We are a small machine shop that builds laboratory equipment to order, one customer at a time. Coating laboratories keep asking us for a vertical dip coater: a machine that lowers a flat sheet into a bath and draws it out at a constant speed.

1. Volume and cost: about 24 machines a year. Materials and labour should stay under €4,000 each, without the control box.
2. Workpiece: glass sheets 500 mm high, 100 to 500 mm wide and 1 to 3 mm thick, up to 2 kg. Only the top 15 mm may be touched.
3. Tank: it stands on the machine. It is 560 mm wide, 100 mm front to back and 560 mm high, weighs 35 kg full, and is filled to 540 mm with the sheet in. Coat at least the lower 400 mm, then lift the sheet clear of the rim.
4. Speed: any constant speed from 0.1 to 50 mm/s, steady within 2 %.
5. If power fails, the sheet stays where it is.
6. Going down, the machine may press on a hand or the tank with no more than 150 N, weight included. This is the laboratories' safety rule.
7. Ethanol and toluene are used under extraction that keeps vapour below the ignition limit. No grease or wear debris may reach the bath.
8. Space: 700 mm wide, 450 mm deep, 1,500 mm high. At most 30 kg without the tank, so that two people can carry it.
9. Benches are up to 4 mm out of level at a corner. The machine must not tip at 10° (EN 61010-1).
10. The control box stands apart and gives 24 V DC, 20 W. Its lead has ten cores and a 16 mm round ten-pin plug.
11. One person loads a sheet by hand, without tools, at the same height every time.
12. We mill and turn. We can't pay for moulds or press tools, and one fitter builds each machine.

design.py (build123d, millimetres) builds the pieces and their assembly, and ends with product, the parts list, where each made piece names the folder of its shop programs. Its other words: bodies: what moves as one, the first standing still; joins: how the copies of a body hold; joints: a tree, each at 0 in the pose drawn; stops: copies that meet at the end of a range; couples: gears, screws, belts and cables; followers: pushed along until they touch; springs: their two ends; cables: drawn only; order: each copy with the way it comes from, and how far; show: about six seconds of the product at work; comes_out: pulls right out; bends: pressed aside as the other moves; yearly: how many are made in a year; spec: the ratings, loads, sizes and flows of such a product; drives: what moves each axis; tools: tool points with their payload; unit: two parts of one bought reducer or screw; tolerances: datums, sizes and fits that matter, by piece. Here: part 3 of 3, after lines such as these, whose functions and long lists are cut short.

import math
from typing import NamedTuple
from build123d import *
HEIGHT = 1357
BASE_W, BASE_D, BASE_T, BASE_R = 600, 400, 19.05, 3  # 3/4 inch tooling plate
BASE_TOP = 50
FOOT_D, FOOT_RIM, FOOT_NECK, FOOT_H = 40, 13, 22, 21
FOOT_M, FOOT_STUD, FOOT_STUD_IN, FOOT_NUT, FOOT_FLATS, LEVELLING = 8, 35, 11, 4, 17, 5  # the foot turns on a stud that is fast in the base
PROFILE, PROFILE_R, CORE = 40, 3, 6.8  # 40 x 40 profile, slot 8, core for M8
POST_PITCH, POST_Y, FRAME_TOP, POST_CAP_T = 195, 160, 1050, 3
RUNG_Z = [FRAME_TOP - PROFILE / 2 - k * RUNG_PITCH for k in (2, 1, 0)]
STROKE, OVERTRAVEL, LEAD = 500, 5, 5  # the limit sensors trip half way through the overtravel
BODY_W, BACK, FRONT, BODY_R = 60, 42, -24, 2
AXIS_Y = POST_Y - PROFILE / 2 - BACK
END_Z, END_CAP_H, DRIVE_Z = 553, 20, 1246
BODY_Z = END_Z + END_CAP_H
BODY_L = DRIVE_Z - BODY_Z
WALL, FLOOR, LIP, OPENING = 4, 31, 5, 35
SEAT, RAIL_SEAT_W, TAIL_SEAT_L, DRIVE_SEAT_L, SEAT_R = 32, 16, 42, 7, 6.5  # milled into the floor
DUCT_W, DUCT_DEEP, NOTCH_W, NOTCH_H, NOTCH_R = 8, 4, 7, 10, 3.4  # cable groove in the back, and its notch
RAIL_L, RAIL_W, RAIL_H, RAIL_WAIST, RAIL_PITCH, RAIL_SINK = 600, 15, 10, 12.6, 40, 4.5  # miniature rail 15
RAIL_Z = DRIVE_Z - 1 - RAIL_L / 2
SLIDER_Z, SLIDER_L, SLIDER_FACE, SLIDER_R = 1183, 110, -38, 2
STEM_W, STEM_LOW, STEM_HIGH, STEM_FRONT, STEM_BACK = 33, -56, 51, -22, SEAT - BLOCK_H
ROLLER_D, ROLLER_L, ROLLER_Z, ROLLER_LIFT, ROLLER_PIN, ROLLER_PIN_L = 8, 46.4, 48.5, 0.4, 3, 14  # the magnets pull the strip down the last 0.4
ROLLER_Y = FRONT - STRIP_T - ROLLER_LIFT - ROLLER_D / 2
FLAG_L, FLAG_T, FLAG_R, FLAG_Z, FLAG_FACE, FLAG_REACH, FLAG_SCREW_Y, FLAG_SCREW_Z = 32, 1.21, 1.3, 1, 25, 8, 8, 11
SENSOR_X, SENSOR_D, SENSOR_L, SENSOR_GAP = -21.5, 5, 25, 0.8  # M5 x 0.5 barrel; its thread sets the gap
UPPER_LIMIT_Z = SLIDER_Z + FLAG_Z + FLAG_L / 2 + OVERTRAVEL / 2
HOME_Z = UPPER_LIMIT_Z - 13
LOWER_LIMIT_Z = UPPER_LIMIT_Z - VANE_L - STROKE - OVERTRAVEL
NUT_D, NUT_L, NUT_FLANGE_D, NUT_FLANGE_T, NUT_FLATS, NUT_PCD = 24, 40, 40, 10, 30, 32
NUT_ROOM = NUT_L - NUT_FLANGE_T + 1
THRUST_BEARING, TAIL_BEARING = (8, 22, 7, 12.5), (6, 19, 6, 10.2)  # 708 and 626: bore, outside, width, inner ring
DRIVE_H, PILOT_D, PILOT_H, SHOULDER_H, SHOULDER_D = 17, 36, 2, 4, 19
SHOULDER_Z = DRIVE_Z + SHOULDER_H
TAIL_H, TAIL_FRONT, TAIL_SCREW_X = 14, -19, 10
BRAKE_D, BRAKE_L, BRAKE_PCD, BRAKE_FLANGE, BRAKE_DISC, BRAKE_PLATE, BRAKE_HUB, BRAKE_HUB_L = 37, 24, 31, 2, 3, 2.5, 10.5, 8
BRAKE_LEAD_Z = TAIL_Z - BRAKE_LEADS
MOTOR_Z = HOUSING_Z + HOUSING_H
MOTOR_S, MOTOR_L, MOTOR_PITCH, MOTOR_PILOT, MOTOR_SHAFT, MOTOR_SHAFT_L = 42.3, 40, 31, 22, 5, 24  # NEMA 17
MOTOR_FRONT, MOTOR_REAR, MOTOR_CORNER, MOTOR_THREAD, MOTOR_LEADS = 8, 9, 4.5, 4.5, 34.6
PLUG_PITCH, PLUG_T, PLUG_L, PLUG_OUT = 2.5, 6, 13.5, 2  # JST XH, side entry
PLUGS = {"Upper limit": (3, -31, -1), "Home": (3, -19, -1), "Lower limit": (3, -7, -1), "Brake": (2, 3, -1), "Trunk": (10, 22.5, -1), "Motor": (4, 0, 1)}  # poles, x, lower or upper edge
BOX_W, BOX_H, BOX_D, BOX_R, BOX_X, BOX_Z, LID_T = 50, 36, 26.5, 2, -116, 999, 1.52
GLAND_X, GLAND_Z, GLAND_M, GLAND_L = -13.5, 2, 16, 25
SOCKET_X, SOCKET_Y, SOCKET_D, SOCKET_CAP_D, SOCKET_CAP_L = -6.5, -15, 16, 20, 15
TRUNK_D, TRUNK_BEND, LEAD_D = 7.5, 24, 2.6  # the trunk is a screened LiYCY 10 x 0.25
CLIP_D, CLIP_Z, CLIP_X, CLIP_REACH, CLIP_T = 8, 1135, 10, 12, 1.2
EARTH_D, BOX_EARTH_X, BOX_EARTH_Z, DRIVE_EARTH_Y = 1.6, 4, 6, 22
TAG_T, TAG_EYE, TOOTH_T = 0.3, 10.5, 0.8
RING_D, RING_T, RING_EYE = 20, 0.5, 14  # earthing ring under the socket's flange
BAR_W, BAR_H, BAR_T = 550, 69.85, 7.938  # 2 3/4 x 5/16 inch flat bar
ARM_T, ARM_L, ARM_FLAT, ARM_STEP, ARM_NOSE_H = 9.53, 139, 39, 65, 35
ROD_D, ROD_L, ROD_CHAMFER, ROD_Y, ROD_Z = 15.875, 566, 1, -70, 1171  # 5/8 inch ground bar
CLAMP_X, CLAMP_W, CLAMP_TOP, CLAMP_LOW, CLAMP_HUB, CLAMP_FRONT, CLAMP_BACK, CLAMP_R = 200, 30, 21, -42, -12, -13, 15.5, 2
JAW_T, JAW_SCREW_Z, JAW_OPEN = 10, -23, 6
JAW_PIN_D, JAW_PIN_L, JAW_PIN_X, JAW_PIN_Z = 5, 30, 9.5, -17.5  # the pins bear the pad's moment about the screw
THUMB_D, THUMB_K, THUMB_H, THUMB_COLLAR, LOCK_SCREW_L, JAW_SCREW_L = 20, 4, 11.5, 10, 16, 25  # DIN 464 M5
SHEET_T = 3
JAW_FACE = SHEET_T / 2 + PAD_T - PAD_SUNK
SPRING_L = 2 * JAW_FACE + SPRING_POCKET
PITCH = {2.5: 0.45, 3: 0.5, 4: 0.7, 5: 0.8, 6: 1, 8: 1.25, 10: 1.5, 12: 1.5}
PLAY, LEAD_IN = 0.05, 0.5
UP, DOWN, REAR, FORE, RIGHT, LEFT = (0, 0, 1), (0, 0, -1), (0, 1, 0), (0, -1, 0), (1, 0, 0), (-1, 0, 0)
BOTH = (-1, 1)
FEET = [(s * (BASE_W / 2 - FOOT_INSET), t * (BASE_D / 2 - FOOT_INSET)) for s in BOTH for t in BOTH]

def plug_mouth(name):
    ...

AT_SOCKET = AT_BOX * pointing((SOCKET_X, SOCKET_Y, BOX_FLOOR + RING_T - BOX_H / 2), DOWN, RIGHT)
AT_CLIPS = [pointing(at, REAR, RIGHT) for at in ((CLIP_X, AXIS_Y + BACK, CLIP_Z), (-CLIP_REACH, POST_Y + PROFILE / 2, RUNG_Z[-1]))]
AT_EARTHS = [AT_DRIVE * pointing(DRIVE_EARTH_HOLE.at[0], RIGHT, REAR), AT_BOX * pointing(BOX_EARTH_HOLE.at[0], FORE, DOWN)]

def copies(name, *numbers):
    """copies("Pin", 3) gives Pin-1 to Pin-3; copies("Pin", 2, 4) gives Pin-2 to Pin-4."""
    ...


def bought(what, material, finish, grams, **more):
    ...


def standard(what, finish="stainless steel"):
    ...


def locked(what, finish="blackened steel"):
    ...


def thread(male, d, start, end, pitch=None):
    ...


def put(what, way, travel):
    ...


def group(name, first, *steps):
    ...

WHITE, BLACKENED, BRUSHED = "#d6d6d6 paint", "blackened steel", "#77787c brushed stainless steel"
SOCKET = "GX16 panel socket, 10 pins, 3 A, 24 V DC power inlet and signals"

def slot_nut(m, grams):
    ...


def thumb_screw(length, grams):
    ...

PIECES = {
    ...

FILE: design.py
    "Earth screw": standard("ISO4762 M3x5"),
    "Box slot nut": slot_nut(4, 14.7),
    "Box screw": standard("ISO4762 M4x14", BLACKENED),
    "Cable gland": standard("GLAND M16", "black plastic"),
    "Control socket": bought(SOCKET, "zinc alloy, nickel plated", "nickel", 12, threads=[thread(True, SOCKET_D, [0, 0, 0], [0, 0, 11.5], 1)]),
    "Socket nut": bought("panel nut M16 x 1, 18 across flats, 2 high", "brass, nickel plated", "nickel", 1.4, threads=[thread(False, SOCKET_D, [0, 0, 0], [0, 0, 2], 1)]),
    "Socket cap": bought("screw-on dust cap for GX16", "PA6", "dark grey plastic", 3.5, threads=[thread(False, SOCKET_D, [0, 0, 0], [0, 0, 8], 1)]),
    "Crossbar screw": standard("ISO4762 M5x12", BLACKENED),
    "Arm screw": standard("ISO4762 M5x16"),
    "Rod screw": locked("ISO7380 M4x25", "stainless steel"),
    "Lock screw": thumb_screw(LOCK_SCREW_L, 16.2),
    "Jaw screw": thumb_screw(JAW_SCREW_L, 17.4),
    "Jaw pin": bought("dowel pin ISO 8734 5 m6 x 30, hardened stainless C1", "stainless steel 420, hardened", "ground steel", 4.5),
    "Glass sheet": bought("glass sheet 500 x 500 x 3, the workpiece", "glass", "#5a55d2 clear", 1875, prop=True),
}

CROSSBAR_PINS = ["Crossbar dowel-1", "Crossbar diamond pin-1"]
ARM_PINS = copies("Arm dowel", 2) + copies("Arm diamond pin", 2)
SIDES = (("left", 1, -1), ("right", 2, 1))  # name, copy, sign of x
CLAMP_OUT = BAR_W / 2 - ARM_T - CLAMP_W / 2 - CLAMP_X  # to the arm
CLAMP_IN = 2 * CLAMP_X - CLAMP_W  # to the other clamp
JAW_WIDE = JAW_OPEN - SHEET_T
FOOT_TURNS, FOOT_NUT_ROOM = 360 / PITCH[FOOT_M], BASE_TOP - BASE_T - FOOT_H - FOOT_NUT
FOOT_ENGAGED = FOOT_STUD - FOOT_STUD_IN - FOOT_NUT_ROOM - FOOT_NUT


def clamp_joints(side, k, s):
    x, turns = s * CLAMP_X, 360 / PITCH[5]
    return [
        {"name": f"{side} lock", "type": "screw", "on": f"{side} clamp", "moves": f"{side} lock screw", "at": [x, ROD_Y, ROD_Z + CLAMP_TOP], "axis": UP, "pitch": PITCH[5], "range": [0, LOCK_SCREW_L * turns], "comes_out": True},
        # The rod's flat lets a clamp slide but not turn, and sets it plumb as it is locked
        {"name": f"{side} clamp", "type": "slide", "on": "slider", "moves": f"{side} clamp", "at": [x, ROD_Y, ROD_Z], "axis": [-s, 0, 0], "range": [-CLAMP_OUT, CLAMP_IN],
         "after": {f"{side} lock": 360}, "holds_by": [f"Lock screw-{k}", "Hanger rod-1"]},
        {"name": f"{side} jaw screw", "type": "screw", "on": f"{side} clamp", "moves": f"{side} jaw screw", "at": [x, ROD_Y, ROD_Z + JAW_SCREW_Z], "axis": FORE, "pitch": PITCH[5],
         "range": [-SHEET_T * turns, JAW_SCREW_L * turns], "comes_out": True},
        {"name": f"{side} jaw", "type": "slide", "on": f"{side} clamp", "moves": f"{side} jaw", "at": [x, ROD_Y - JAW_FACE, ROD_Z + JAW_PIN_Z], "axis": FORE, "range": [-SHEET_T, JAW_WIDE]},
    ]


def foot_joints(k, x, y):
    stud = {"type": "screw", "on": "frame", "at": [x, y, FOOT_H], "axis": DOWN, "pitch": PITCH[FOOT_M]}
    return [
        {"name": f"foot {k} locknut", "moves": f"foot {k} locknut", **stud, "range": [-FOOT_NUT_ROOM * FOOT_TURNS, 0]},
        {"name": f"foot {k}", "moves": f"foot {k}", **stud, "range": [-LEVELLING * FOOT_TURNS, FOOT_ENGAGED * FOOT_TURNS],  # it levels 5 mm each way, and then unscrews
         "after": {f"foot {k} locknut": -FOOT_NUT_ROOM * FOOT_TURNS}, "holds_by": [f"Foot locknut-{k}", f"Foot-{k}"], "comes_out": True},
    ]


def cable(d, *way, finish="black rubber"):
    return {"d": d, "finish": finish, "through": [["frame", [round(v, 2) for v in at], list(heading)] for at, heading in way]}


def plug_end(name):
    x, y, z = plug_mouth(name)
    return (x, y + PLUG_T / 2, z), (0, 0, -PLUGS[name][2])


def through_clip(place, *heights):
    middle = (place * Pos(0, 0, CLIP_T + CLIP_D / 2)).position
    return [(middle + (0, 0, z), UP) for z in heights]


SKIN = AXIS_Y + BACK  # the actuator's back
DUCT_Y, SENSOR_END, BEHIND = SKIN - DUCT_DEEP / 2, AXIS_Y + FLAG_FACE + SENSOR_GAP + SENSOR_L, POST_Y + PROFILE / 2 + 10
TRUNK_X, TRUNK_Y, TRUNK_Z = BOX_X + GLAND_X, POST_Y - PROFILE / 2 + SOCKET_Y, BOX_Z + GLAND_Z
DRIVE_EYE, BOX_EYE = ((at * Pos(TAG_EYE, 0, TOOTH_T + TAG_T + EARTH_D / 2)).position for at in AT_EARTHS)
RING_LUG = (AT_SOCKET * Pos(RING_EYE, 0, -EARTH_D / 2)).position

product = {
    "name": "Vertical dip coater, single ball-screw axis",
    "yearly": 24,
    "pieces": PIECES,
    "bodies": {
        "frame": ["Base-1"],
        "slider": ["Carriage-1", *copies("Guide block", 2), *copies("Block screw", 8), "Ball nut-1", *copies("Nut screw", 4), "Sensor flag-1", *copies("Flag screw", 2), "Strip guide-1",
                   *copies("Guide screw", 2), "Slider-1", *copies("Roller pin", 4), *copies("Slider screw", 6), *CROSSBAR_PINS, "Crossbar-1",
                   *copies("Crossbar screw", 4), *copies("Arm", 2), *ARM_PINS, *copies("Arm screw", 4), "Hanger rod-1", *copies("Rod screw", 2), "Glass sheet-1"],
        "lower roller": ["Strip roller-1"],
        "upper roller": ["Strip roller-2"],
        "socket cap": ["Socket cap-1"],
        **{f"foot {k}": [f"Foot-{k}"] for k in (1, 2, 3, 4)},
        **{f"foot {k} locknut": [f"Foot locknut-{k}"] for k in (1, 2, 3, 4)},
        "screw": ["Ball screw-1", "Tail bearing inner ring-1", "Circlip-1", "Brake key-1", "Brake rotor-1", *copies("Thrust bearing inner ring", 2), "Bearing spacer-1", "Bearing locknut-1",
                  "Coupling lower hub-1", "Coupling spider-1", "Coupling upper hub-1", *copies("Coupling screw", 2), "Motor shaft-1"],
        **{f"{side} clamp": [f"Clamp body-{k}", *copies("Jaw pin", 2 * k - 1, 2 * k), *copies("Stop pin", 2 * k - 1, 2 * k), f"Jaw pad-{2 * k - 1}", f"Jaw spring-{k}"] for side, k, s in SIDES},
        **{f"{side} jaw": [f"Clamp jaw-{k}", f"Jaw pad-{2 * k}"] for side, k, s in SIDES},
        **{f"{side} jaw screw": [f"Jaw screw-{k}"] for side, k, s in SIDES},
        **{f"{side} lock screw": [f"Lock screw-{k}"] for side, k, s in SIDES},
    },
    "joins": [
        *[[f"Post cap-{k}", f"Post-{k}", "press"] for k in (1, 2)],
        ["Bumper-1", "Tail block-1", "glue"],
        ["Bumper-2", "Drive plate-1", "glue"],
        *[[f"Magnet strip-{k}", f"Actuator side-{k}", "glue"] for k in (1, 2)],
        *[[pin, "Actuator back-1", "press"] for pin in copies("Hanging pin", 2)],
        *[[pin, "Slider-1", "press"] for pin in copies("Roller pin", 4) + CROSSBAR_PINS],
        *[[f"Arm {pin}-{k}", f"Arm-{k}", "press"] for pin in ("dowel", "diamond pin") for k in (1, 2)],
        *[[f"{pin} pin-{k}", f"Clamp body-{(k + 1) // 2}", "press"] for pin in ("Jaw", "Stop") for k in (1, 2, 3, 4)],
        *[[f"Jaw pad-{2 * k - 1}", f"Clamp body-{k}", "glue"] for k in (1, 2)],
        *[[f"Jaw pad-{2 * k}", f"Clamp jaw-{k}", "glue"] for k in (1, 2)],
        ["Coupling lower hub-1", "Ball screw-1", "clamp"],
        ["Coupling upper hub-1", "Motor shaft-1", "clamp"],
        *[[side, "Motor cover hood-1", "weld"] for side in copies("Motor cover side", 2)],  # TIG corner seams, ground flush
        *[[plug, "Junction board-1", "solder"] for plug in (*copies("Sensor connector", 3), "Brake connector-1", "Trunk connector-1", "Motor connector-1")],
    ],
    "joints": [
        {"name": "lift", "type": "slide", "on": "frame", "moves": "slider", "at": [0, AXIS_Y + STEM_BACK, SLIDER_Z], "axis": UP, "range": [-STROKE - OVERTRAVEL, OVERTRAVEL]},
        {"name": "screw", "type": "hinge", "on": "frame", "moves": "screw", "at": [0, AXIS_Y, SHOULDER_Z], "axis": UP},
        *[{"name": f"{name} roller", "type": "hinge", "on": "slider", "moves": f"{name} roller", "at": [0, AXIS_Y + ROLLER_Y, SLIDER_Z + s * ROLLER_Z], "axis": RIGHT} for name, s in zip(("lower", "upper"), BOTH)],
        *[joint for side in SIDES for joint in clamp_joints(*side)],
        {"name": "socket cap", "type": "screw", "on": "frame", "moves": "socket cap", "at": list(AT_SOCKET.position), "axis": DOWN, "pitch": 1, "range": [0, 8 * 360], "comes_out": True},
        *[joint for k, (x, y) in enumerate(FEET, 1) for joint in foot_joints(k, x, y)],
    ],
    "stops": [
        {"joint": "lift", "at": OVERTRAVEL, "between": ["Carriage-1", "Bumper-2"]},
        {"joint": "lift", "at": -STROKE - OVERTRAVEL, "between": ["Ball nut-1", "Bumper-1"]},
        *[{"joint": f"{side} clamp", "at": -CLAMP_OUT, "between": [f"Clamp body-{k}", f"Arm-{k}"]} for side, k, s in SIDES],
        *[{"joint": f"{side} clamp", "at": CLAMP_IN, "between": [f"Clamp body-{k}", f"Clamp body-{3 - k}"]} for side, k, s in SIDES],
    ],
    "couples": [{"follows": "screw", "drive": "lift", "ratio": -360 / LEAD, "between": ["Ball screw-1", "Ball nut-1"], "unit": True}],
    "followers": [{"joint": f"{side} jaw", "between": [f"Clamp jaw-{k}", f"Jaw screw-{k}"], "toward": 1} for side, k, s in SIDES],
    "springs": [{"copy": f"Jaw spring-{k}", "from": [f"{side} clamp", [s * CLAMP_X, ROD_Y + JAW_FACE, ROD_Z + JAW_SCREW_Z]],
                 "to": [f"{side} jaw", [s * CLAMP_X, ROD_Y + JAW_FACE - SPRING_L, ROD_Z + JAW_SCREW_Z]]} for side, k, s in SIDES],
    # The strip's hump travels with the slider: the guide lifts the strip over the carriage, and the rollers lay it down again.
    "bends": [["Sealing strip-1", other] for other in ("Strip guide-1", *copies("Guide screw", 2), "Carriage-1", "Slider-1", *copies("Strip roller", 2), *copies("Roller pin", 4))],
    # The driver is set to 1.1 A: the motor stalls at 0.27 N m, or 300 N, and half of that is rated. The brake holds 300 N, and slider and sheet weigh 50 N.
    "drives": [{"joint": "lift", "by": ["Motor stator-1", "Motor shaft-1"], "rated": 150, "peak": 300, "speed": 50, "brake": True}],
    "tools": [{"on": "Hanger rod-1", "at": [0, ROD_Y, ROD_Z], "payload_kg": 2}],
    # The control box, with mains switch and fuses, stands apart; its plug takes the place of the socket's cap. Its stop button cuts the motor and brake rails together.
    # Motor rail: microstep driver in the box, 24 V, 1.1 A a phase; trunk cores 7 to 10 of 0.25 mm2, board, motor lead.
    # Brake rail: brake relay in the box, 24 V, 0.21 A; trunk core 5, board with its clamp diodes, brake lead.
    # Sensor rail: supply in the box, 24 V, 0.06 A; trunk cores 4 and 6, board with its fuse, three sensor leads.
    # Upper limit, home and lower limit return on trunk cores 1 to 3 to the controller's inputs.
    # Earth: the control cable's screen, the socket's shell, the ring under its flange, a wire to the connector box's tag, the trunk's screen, the drive plate's tag.
    # Threads and screw seats are masked for anodising, so the screws bond actuator, frame and base.
    # Leads are threaded through gland, grommet and groove before their contacts are clicked into the plugs, and come out the same way.
    "cables": [
        cable(TRUNK_D, ((TRUNK_X, TRUNK_Y, TRUNK_Z), REAR), ((TRUNK_X, BEHIND - TRUNK_BEND, TRUNK_Z), REAR), ((TRUNK_X + TRUNK_BEND, BEHIND, TRUNK_Z), RIGHT),
              ((-CLIP_REACH - TRUNK_BEND, BEHIND, TRUNK_Z), RIGHT), *through_clip(AT_CLIPS[1], -5, 20), *through_clip(AT_CLIPS[0], -10, 10),
              ((PLUGS["Trunk"][1], SKIN + 4, DRIVE_Z - 30), UP), ((PLUGS["Trunk"][1], SKIN + 4, plug_mouth("Trunk")[2]), UP)),
        cable(3.5, ((0, AXIS_Y + MOTOR_S / 2, MOTOR_Z + MOTOR_LEADS), REAR), ((0, SKIN - 9, MOTOR_Z + MOTOR_LEADS), REAR), ((0, SKIN + 3, MOTOR_Z + MOTOR_LEADS - 12), DOWN), plug_end("Motor")),
        cable(LEAD_D, ((0, AXIS_Y + BRAKE_D / 2, BRAKE_LEAD_Z), REAR), ((0, SKIN - DUCT_DEEP, BRAKE_LEAD_Z), REAR), ((0, SKIN + 5, BRAKE_LEAD_Z + 9), UP),
              ((1.6, DUCT_Y, RUNG_Z[0] - PROFILE / 2), UP), ((1.6, DUCT_Y, DRIVE_Z - 30), UP), ((PLUGS["Brake"][1], SKIN + 3, DRIVE_Z - 5), UP), plug_end("Brake")),
        cable(LEAD_D, ((SENSOR_X, SENSOR_END, LOWER_LIMIT_Z), REAR), ((SENSOR_X, SENSOR_END + 10, LOWER_LIMIT_Z + 10), UP), ((-1.6, SKIN + 4, LOWER_LIMIT_Z + 60), UP), ((-1.6, DUCT_Y, LOWER_LIMIT_Z + 90), UP),
              ((-1.6, DUCT_Y, DRIVE_Z - 55), UP), ((-1.6, SKIN + 3, DRIVE_Z - 30), UP), plug_end("Lower limit")),
        cable(LEAD_D, ((SENSOR_X, SENSOR_END, UPPER_LIMIT_Z), REAR), ((SENSOR_X - 2, SENSOR_END + 9, UPPER_LIMIT_Z + 9), UP), ((PLUGS["Upper limit"][1], SKIN + 5, DRIVE_Z - 2), UP), plug_end("Upper limit")),
        cable(LEAD_D, ((SENSOR_X, SENSOR_END, HOME_Z), REAR), ((SENSOR_X + 3, SENSOR_END + 13, HOME_Z + 13), UP), ((PLUGS["Home"][1], SKIN + 5, DRIVE_Z - 2), UP), plug_end("Home")),
        cable(EARTH_D, (DRIVE_EYE, REAR), (DRIVE_EYE + (0, 6.5, 0), REAR), ((PLUGS["Trunk"][1] + TRUNK_D / 2, SKIN + 3.5, DRIVE_EYE.Z), LEFT), finish="green plastic"),
        cable(EARTH_D, (RING_LUG, UP), (BOX_EYE, REAR), finish="green plastic"),
        cable(EARTH_D, (BOX_EYE, FORE), ((BOX_EYE.X - 10, TRUNK_Y, TRUNK_Z), LEFT), ((TRUNK_X + TRUNK_D / 2, TRUNK_Y, TRUNK_Z), LEFT), finish="green plastic"),
    ],
    "order": [
        group("tail", "Tail block-1", put("Bumper-1", UP, 10)),
        # Carriage, screw, tail bearing and brake are built in the open, and go into the body as one
        group("cartridge", "Carriage-1",
              put(["Ball screw-1", "Ball nut-1"], DOWN, 165), put(copies("Nut screw", 4), DOWN, 25),
              put("Sensor flag-1", LEFT, 20), put(copies("Flag screw", 2), LEFT, 15),
              put("Strip guide-1", FORE, 15), put(copies("Guide screw", 2), FORE, 15),
              put("@tail", DOWN, 45), put(["Tail bearing inner ring-1", "Tail bearing outer ring-1"], DOWN, 35), put("Circlip-1", DOWN, 30), put("Brake key-1", FORE, 25),
              put(["Brake body-1", "Brake armature-1", "Brake rotor-1"], DOWN, 25), put(copies("Brake screw", 3), DOWN, 35)),
        group("drive", "Drive plate-1", put("Bumper-2", DOWN, 10)),
        group("motor", "Motor housing-1", put(["Motor caps-1", "Motor stator-1", "Motor shaft-1"], UP, 30), put(copies("Motor screw", 4), DOWN, 55)),
        group("slider", "Slider-1", put(copies("Strip roller", 2), REAR, 15), put(copies("Roller pin", 2), LEFT, 20), put(copies("Roller pin", 3, 4), RIGHT, 20), put(CROSSBAR_PINS, FORE, 10)),
        group("board", "Junction board-1", put([*copies("Sensor connector", 3), "Brake connector-1", "Trunk connector-1", "Motor connector-1"], REAR, 10)),
        # The blocks slide from their keeper onto the rail's open upper end, and the carriage passes over them.
        # Its screws go in through the slot once both bearings are fast, so that the screw centres the carriage on the blocks.
        # The strip is clamped below and takes its hump under the slider; only then is it clamped above, 0.3 short of taut, so that it carries no tension.
        # Back and sides lie on the surface plate while they are screwed together, which brings them flush behind.
        group("actuator", "Actuator back-1",
              put("Actuator side-1", LEFT, 10), put("Actuator side-2", RIGHT, 10), put(copies("Side screw", 6), LEFT, 20), put(copies("Side screw", 7, 12), RIGHT, 20),
              put("Guide rail-1", FORE, 60), put(copies("Rail screw", 15), FORE, 65), put(copies("Magnet strip", 2), FORE, 10),
              put(copies("Hanging pin", 2), REAR, 15), put(copies("Guide block", 2), UP, 115),
              {"put": ["@cartridge"], "path": [[0, -0.5, 0], [0, 0, -715]]}, put(copies("Tail screw", 2), REAR, 20),
              put("Lead grommet-1", DOWN, 15), put("End cap-1", DOWN, 15), put(copies("End cap screw", 4), DOWN, 30),
              put("@drive", UP, 50), put(copies("Ledge screw", 2), REAR, 20), put(copies("Drive plate screw", 2), UP, 30),
              *[put([f"Thrust bearing inner ring-{k}", f"Thrust bearing outer ring-{k}"], UP, 40) for k in (1, 2)],
              put("Bearing retainer-1", UP, 25), put(copies("Retainer screw", 4), UP, 30), put("Bearing spacer-1", UP, 25), put("Bearing locknut-1", UP, 20),
              put(copies("Block screw", 8), FORE, 50),
              put(["Coupling lower hub-1", "Coupling spider-1", "Coupling upper hub-1"], UP, 15), put("Coupling screw-1", FORE, 40),
              put("@motor", UP, 45), put(copies("Housing screw", 4), UP, 100), put("Coupling screw-2", FORE, 35),
              put("Sealing strip-1", FORE, 15), put("Strip retainer-1", FORE, 10), put(copies("Strip screw", 2), FORE, 15),
              put("@slider", FORE, 15), put(copies("Slider screw", 6), FORE, 20), put("Strip retainer-2", FORE, 10), put(copies("Strip screw", 3, 4), FORE, 15),
              put([*copies("Limit sensor", 2), "Home sensor-1"], REAR, 20), put(copies("Sensor nut", 3), REAR, 15),
              put(copies("Board standoff", 4), REAR, 25), put("@board", REAR, 15), put(copies("Board screw", 2), REAR, 15),
              *[put(f"Earth {name}-1", RIGHT, 10) for name in ("washer", "tag", "screw")]),
        # Post and brackets stand on a surface plate while they are screwed together, which brings their feet flush
        *[group(f"{side} post", f"Post-{k}", put(copies("Bracket slot nut", 6)[k - 1::2], DOWN, 60),
                put(f"Post bracket-{k}", FORE, 20), put(f"Front bracket screw-{2 * k}", FORE, 20),
                put(f"Post bracket-{k + 2}", RIGHT, 20), put(f"Side bracket screw-{2 * k}", RIGHT, 20),
                put(f"Post bracket-{k + 4}", LEFT, 20), put(f"Side bracket screw-{2 * k + 4}", LEFT, 20))
          for side, k, s in SIDES],
        # The ladder lies on its back on the surface plate while it is screwed together, which brings its rungs into one plane
        group("ladder", "@left post",
              put(copies("Rung", 3), RIGHT, 20), put(copies("Rung screw", 3), LEFT, 65), put("Clip slot nut-1", RIGHT, 90), put("@right post", RIGHT, 20), put(copies("Rung screw", 4, 6), RIGHT, 65),
              put("Box slot nut-1", UP, 85), put("Box slot nut-2", UP, 60), put(copies("Post cap", 2), UP, 15)),

        group("box", "Connector box-1", put("Earth ring-1", FORE, 30), {"put": ["Control socket-1"], "path": [[0, 0, 12], [0, -30, 0]]}, put("Socket nut-1", DOWN, 15), put("Socket cap-1", DOWN, 15), put("Cable gland-1", REAR, 15),
              *[put(f"Earth {name}-2", FORE, 30) for name in ("washer", "tag", "screw")]),
        group("cover", "Motor cover hood-1", put("Motor cover side-1", LEFT, 10), put("Motor cover side-2", RIGHT, 10)),
        *[group(f"{side} jaw", f"Clamp jaw-{k}", put(f"Jaw pad-{2 * k}", REAR, 10)) for side, k, s in SIDES],
        *[group(f"{side} clamp", f"Clamp body-{k}",
                put(copies("Jaw pin", 2 * k - 1, 2 * k), FORE, 30), put(copies("Stop pin", 2 * k - 1, 2 * k), FORE, 30), put(f"Jaw pad-{2 * k - 1}", FORE, 20),
                put(f"Jaw spring-{k}", FORE, 20), put(f"@{side} jaw", FORE, 15), put(f"Jaw screw-{k}", FORE, 30))
          for side, k, s in SIDES],
        group("hanger", "Hanger rod-1", put("@left clamp", LEFT, 105), put("@right clamp", RIGHT, 105), put(copies("Lock screw", 2), UP, 20),
              put("Arm-1", LEFT, 25), put("Arm-2", RIGHT, 25), put(copies("Rod screw", 2), DOWN, 30), put(ARM_PINS, REAR, 10)),
        {"put": ["Base-1"]},  # it lies on trestles until its feet are on
        put("@ladder", UP, 20), put([*copies("Front bracket screw", 4)[::2], *copies("Side bracket screw", 8)[::2]], UP, 20), put(copies("Post screw", 2), DOWN, 40),
        put(copies("Foot stud", 4), DOWN, 15), put(copies("Foot locknut", 4), DOWN, 25), put(copies("Foot", 4), DOWN, 20),
        put("@actuator", FORE, 30), put(copies("Actuator screw", 6), REAR, 50),
        put("@box", FORE, 30), put(copies("Box screw", 2), FORE, 40), put("Connector lid-1", FORE, 10), put(copies("Lid screw", 2), FORE, 10),
        put(copies("Cable clip", 2), REAR, 15), put(copies("Clip screw", 2), REAR, 15),
        put(copies("Cover standoff", 4), REAR, 15), put("@cover", UP, 165), put(copies("Cover screw", 4), REAR, 10),
        put("Crossbar-1", FORE, 15), put(copies("Crossbar screw", 4), FORE, 20),
        put("@hanger", FORE, 15), put(copies("Arm screw", 4), REAR, 20),
        put("Glass sheet-1", DOWN, 20),  # the jaws are opened for it, it is pushed up to the stop pins, and they are screwed shut
    ],
    "show": [{"move": {"lift": -STROKE}, "seconds": 2}, {"move": {"lift": -STROKE}, "seconds": 0.5}, {"move": {"lift": 0}, "seconds": 3.5, "steady": True}],
    "tolerances": {
        "Actuator back": {"general": "ISO 2768-mK", "datums": [[0, SEAT, RAIL_Z + RAIL_PITCH / 2 - BODY_Z], [-RAIL_W / 2, (FLOOR + SEAT) / 2, BODY_L / 2]],
                          "features": [{"at": [s * (STEM_W + PLAY) / 2, (FLOOR + SEAT) / 2, z], "place": 0.02} for z in (TAIL_SEAT_L / 2, BODY_L + DRIVE_H / 2) for s in BOTH]},
        "Drive plate": {"general": "ISO 2768-mK", "datums": [[0, SEAT, DRIVE_H / 2], [-STEM_W / 2, (FLOOR + SEAT) / 2, DRIVE_H / 2]],
                        "features": [{"at": [0, 0, DRIVE_H / 2], "d": THRUST_BEARING[1], "size": "H7", "position": 0.04, "ra": 0.8}]},
        "Tail block": {"general": "ISO 2768-mK", "datums": [[0, SEAT, TAIL_H / 2], [-STEM_W / 2, (FLOOR + SEAT) / 2, TAIL_H / 2]],
                       "features": [{"at": [0, 0, TAIL_H / 2], "d": TAIL_BEARING[1], "size": "H7", "position": 0.04, "ra": 0.8}]},
        "Carriage": {"general": "ISO 2768-mK", "datums": [[0, STEM_BACK, 0]], "features": [{"at": [0, 0, STEM_LOW + NUT_ROOM / 2], "d": NUT_D, "size": "H7", "position": 0.04}]},
    },
    "spec": {"size": [BASE_W, BASE_D, HEIGHT], "grams": 25000, "volts": 24, "watts": 20},
}
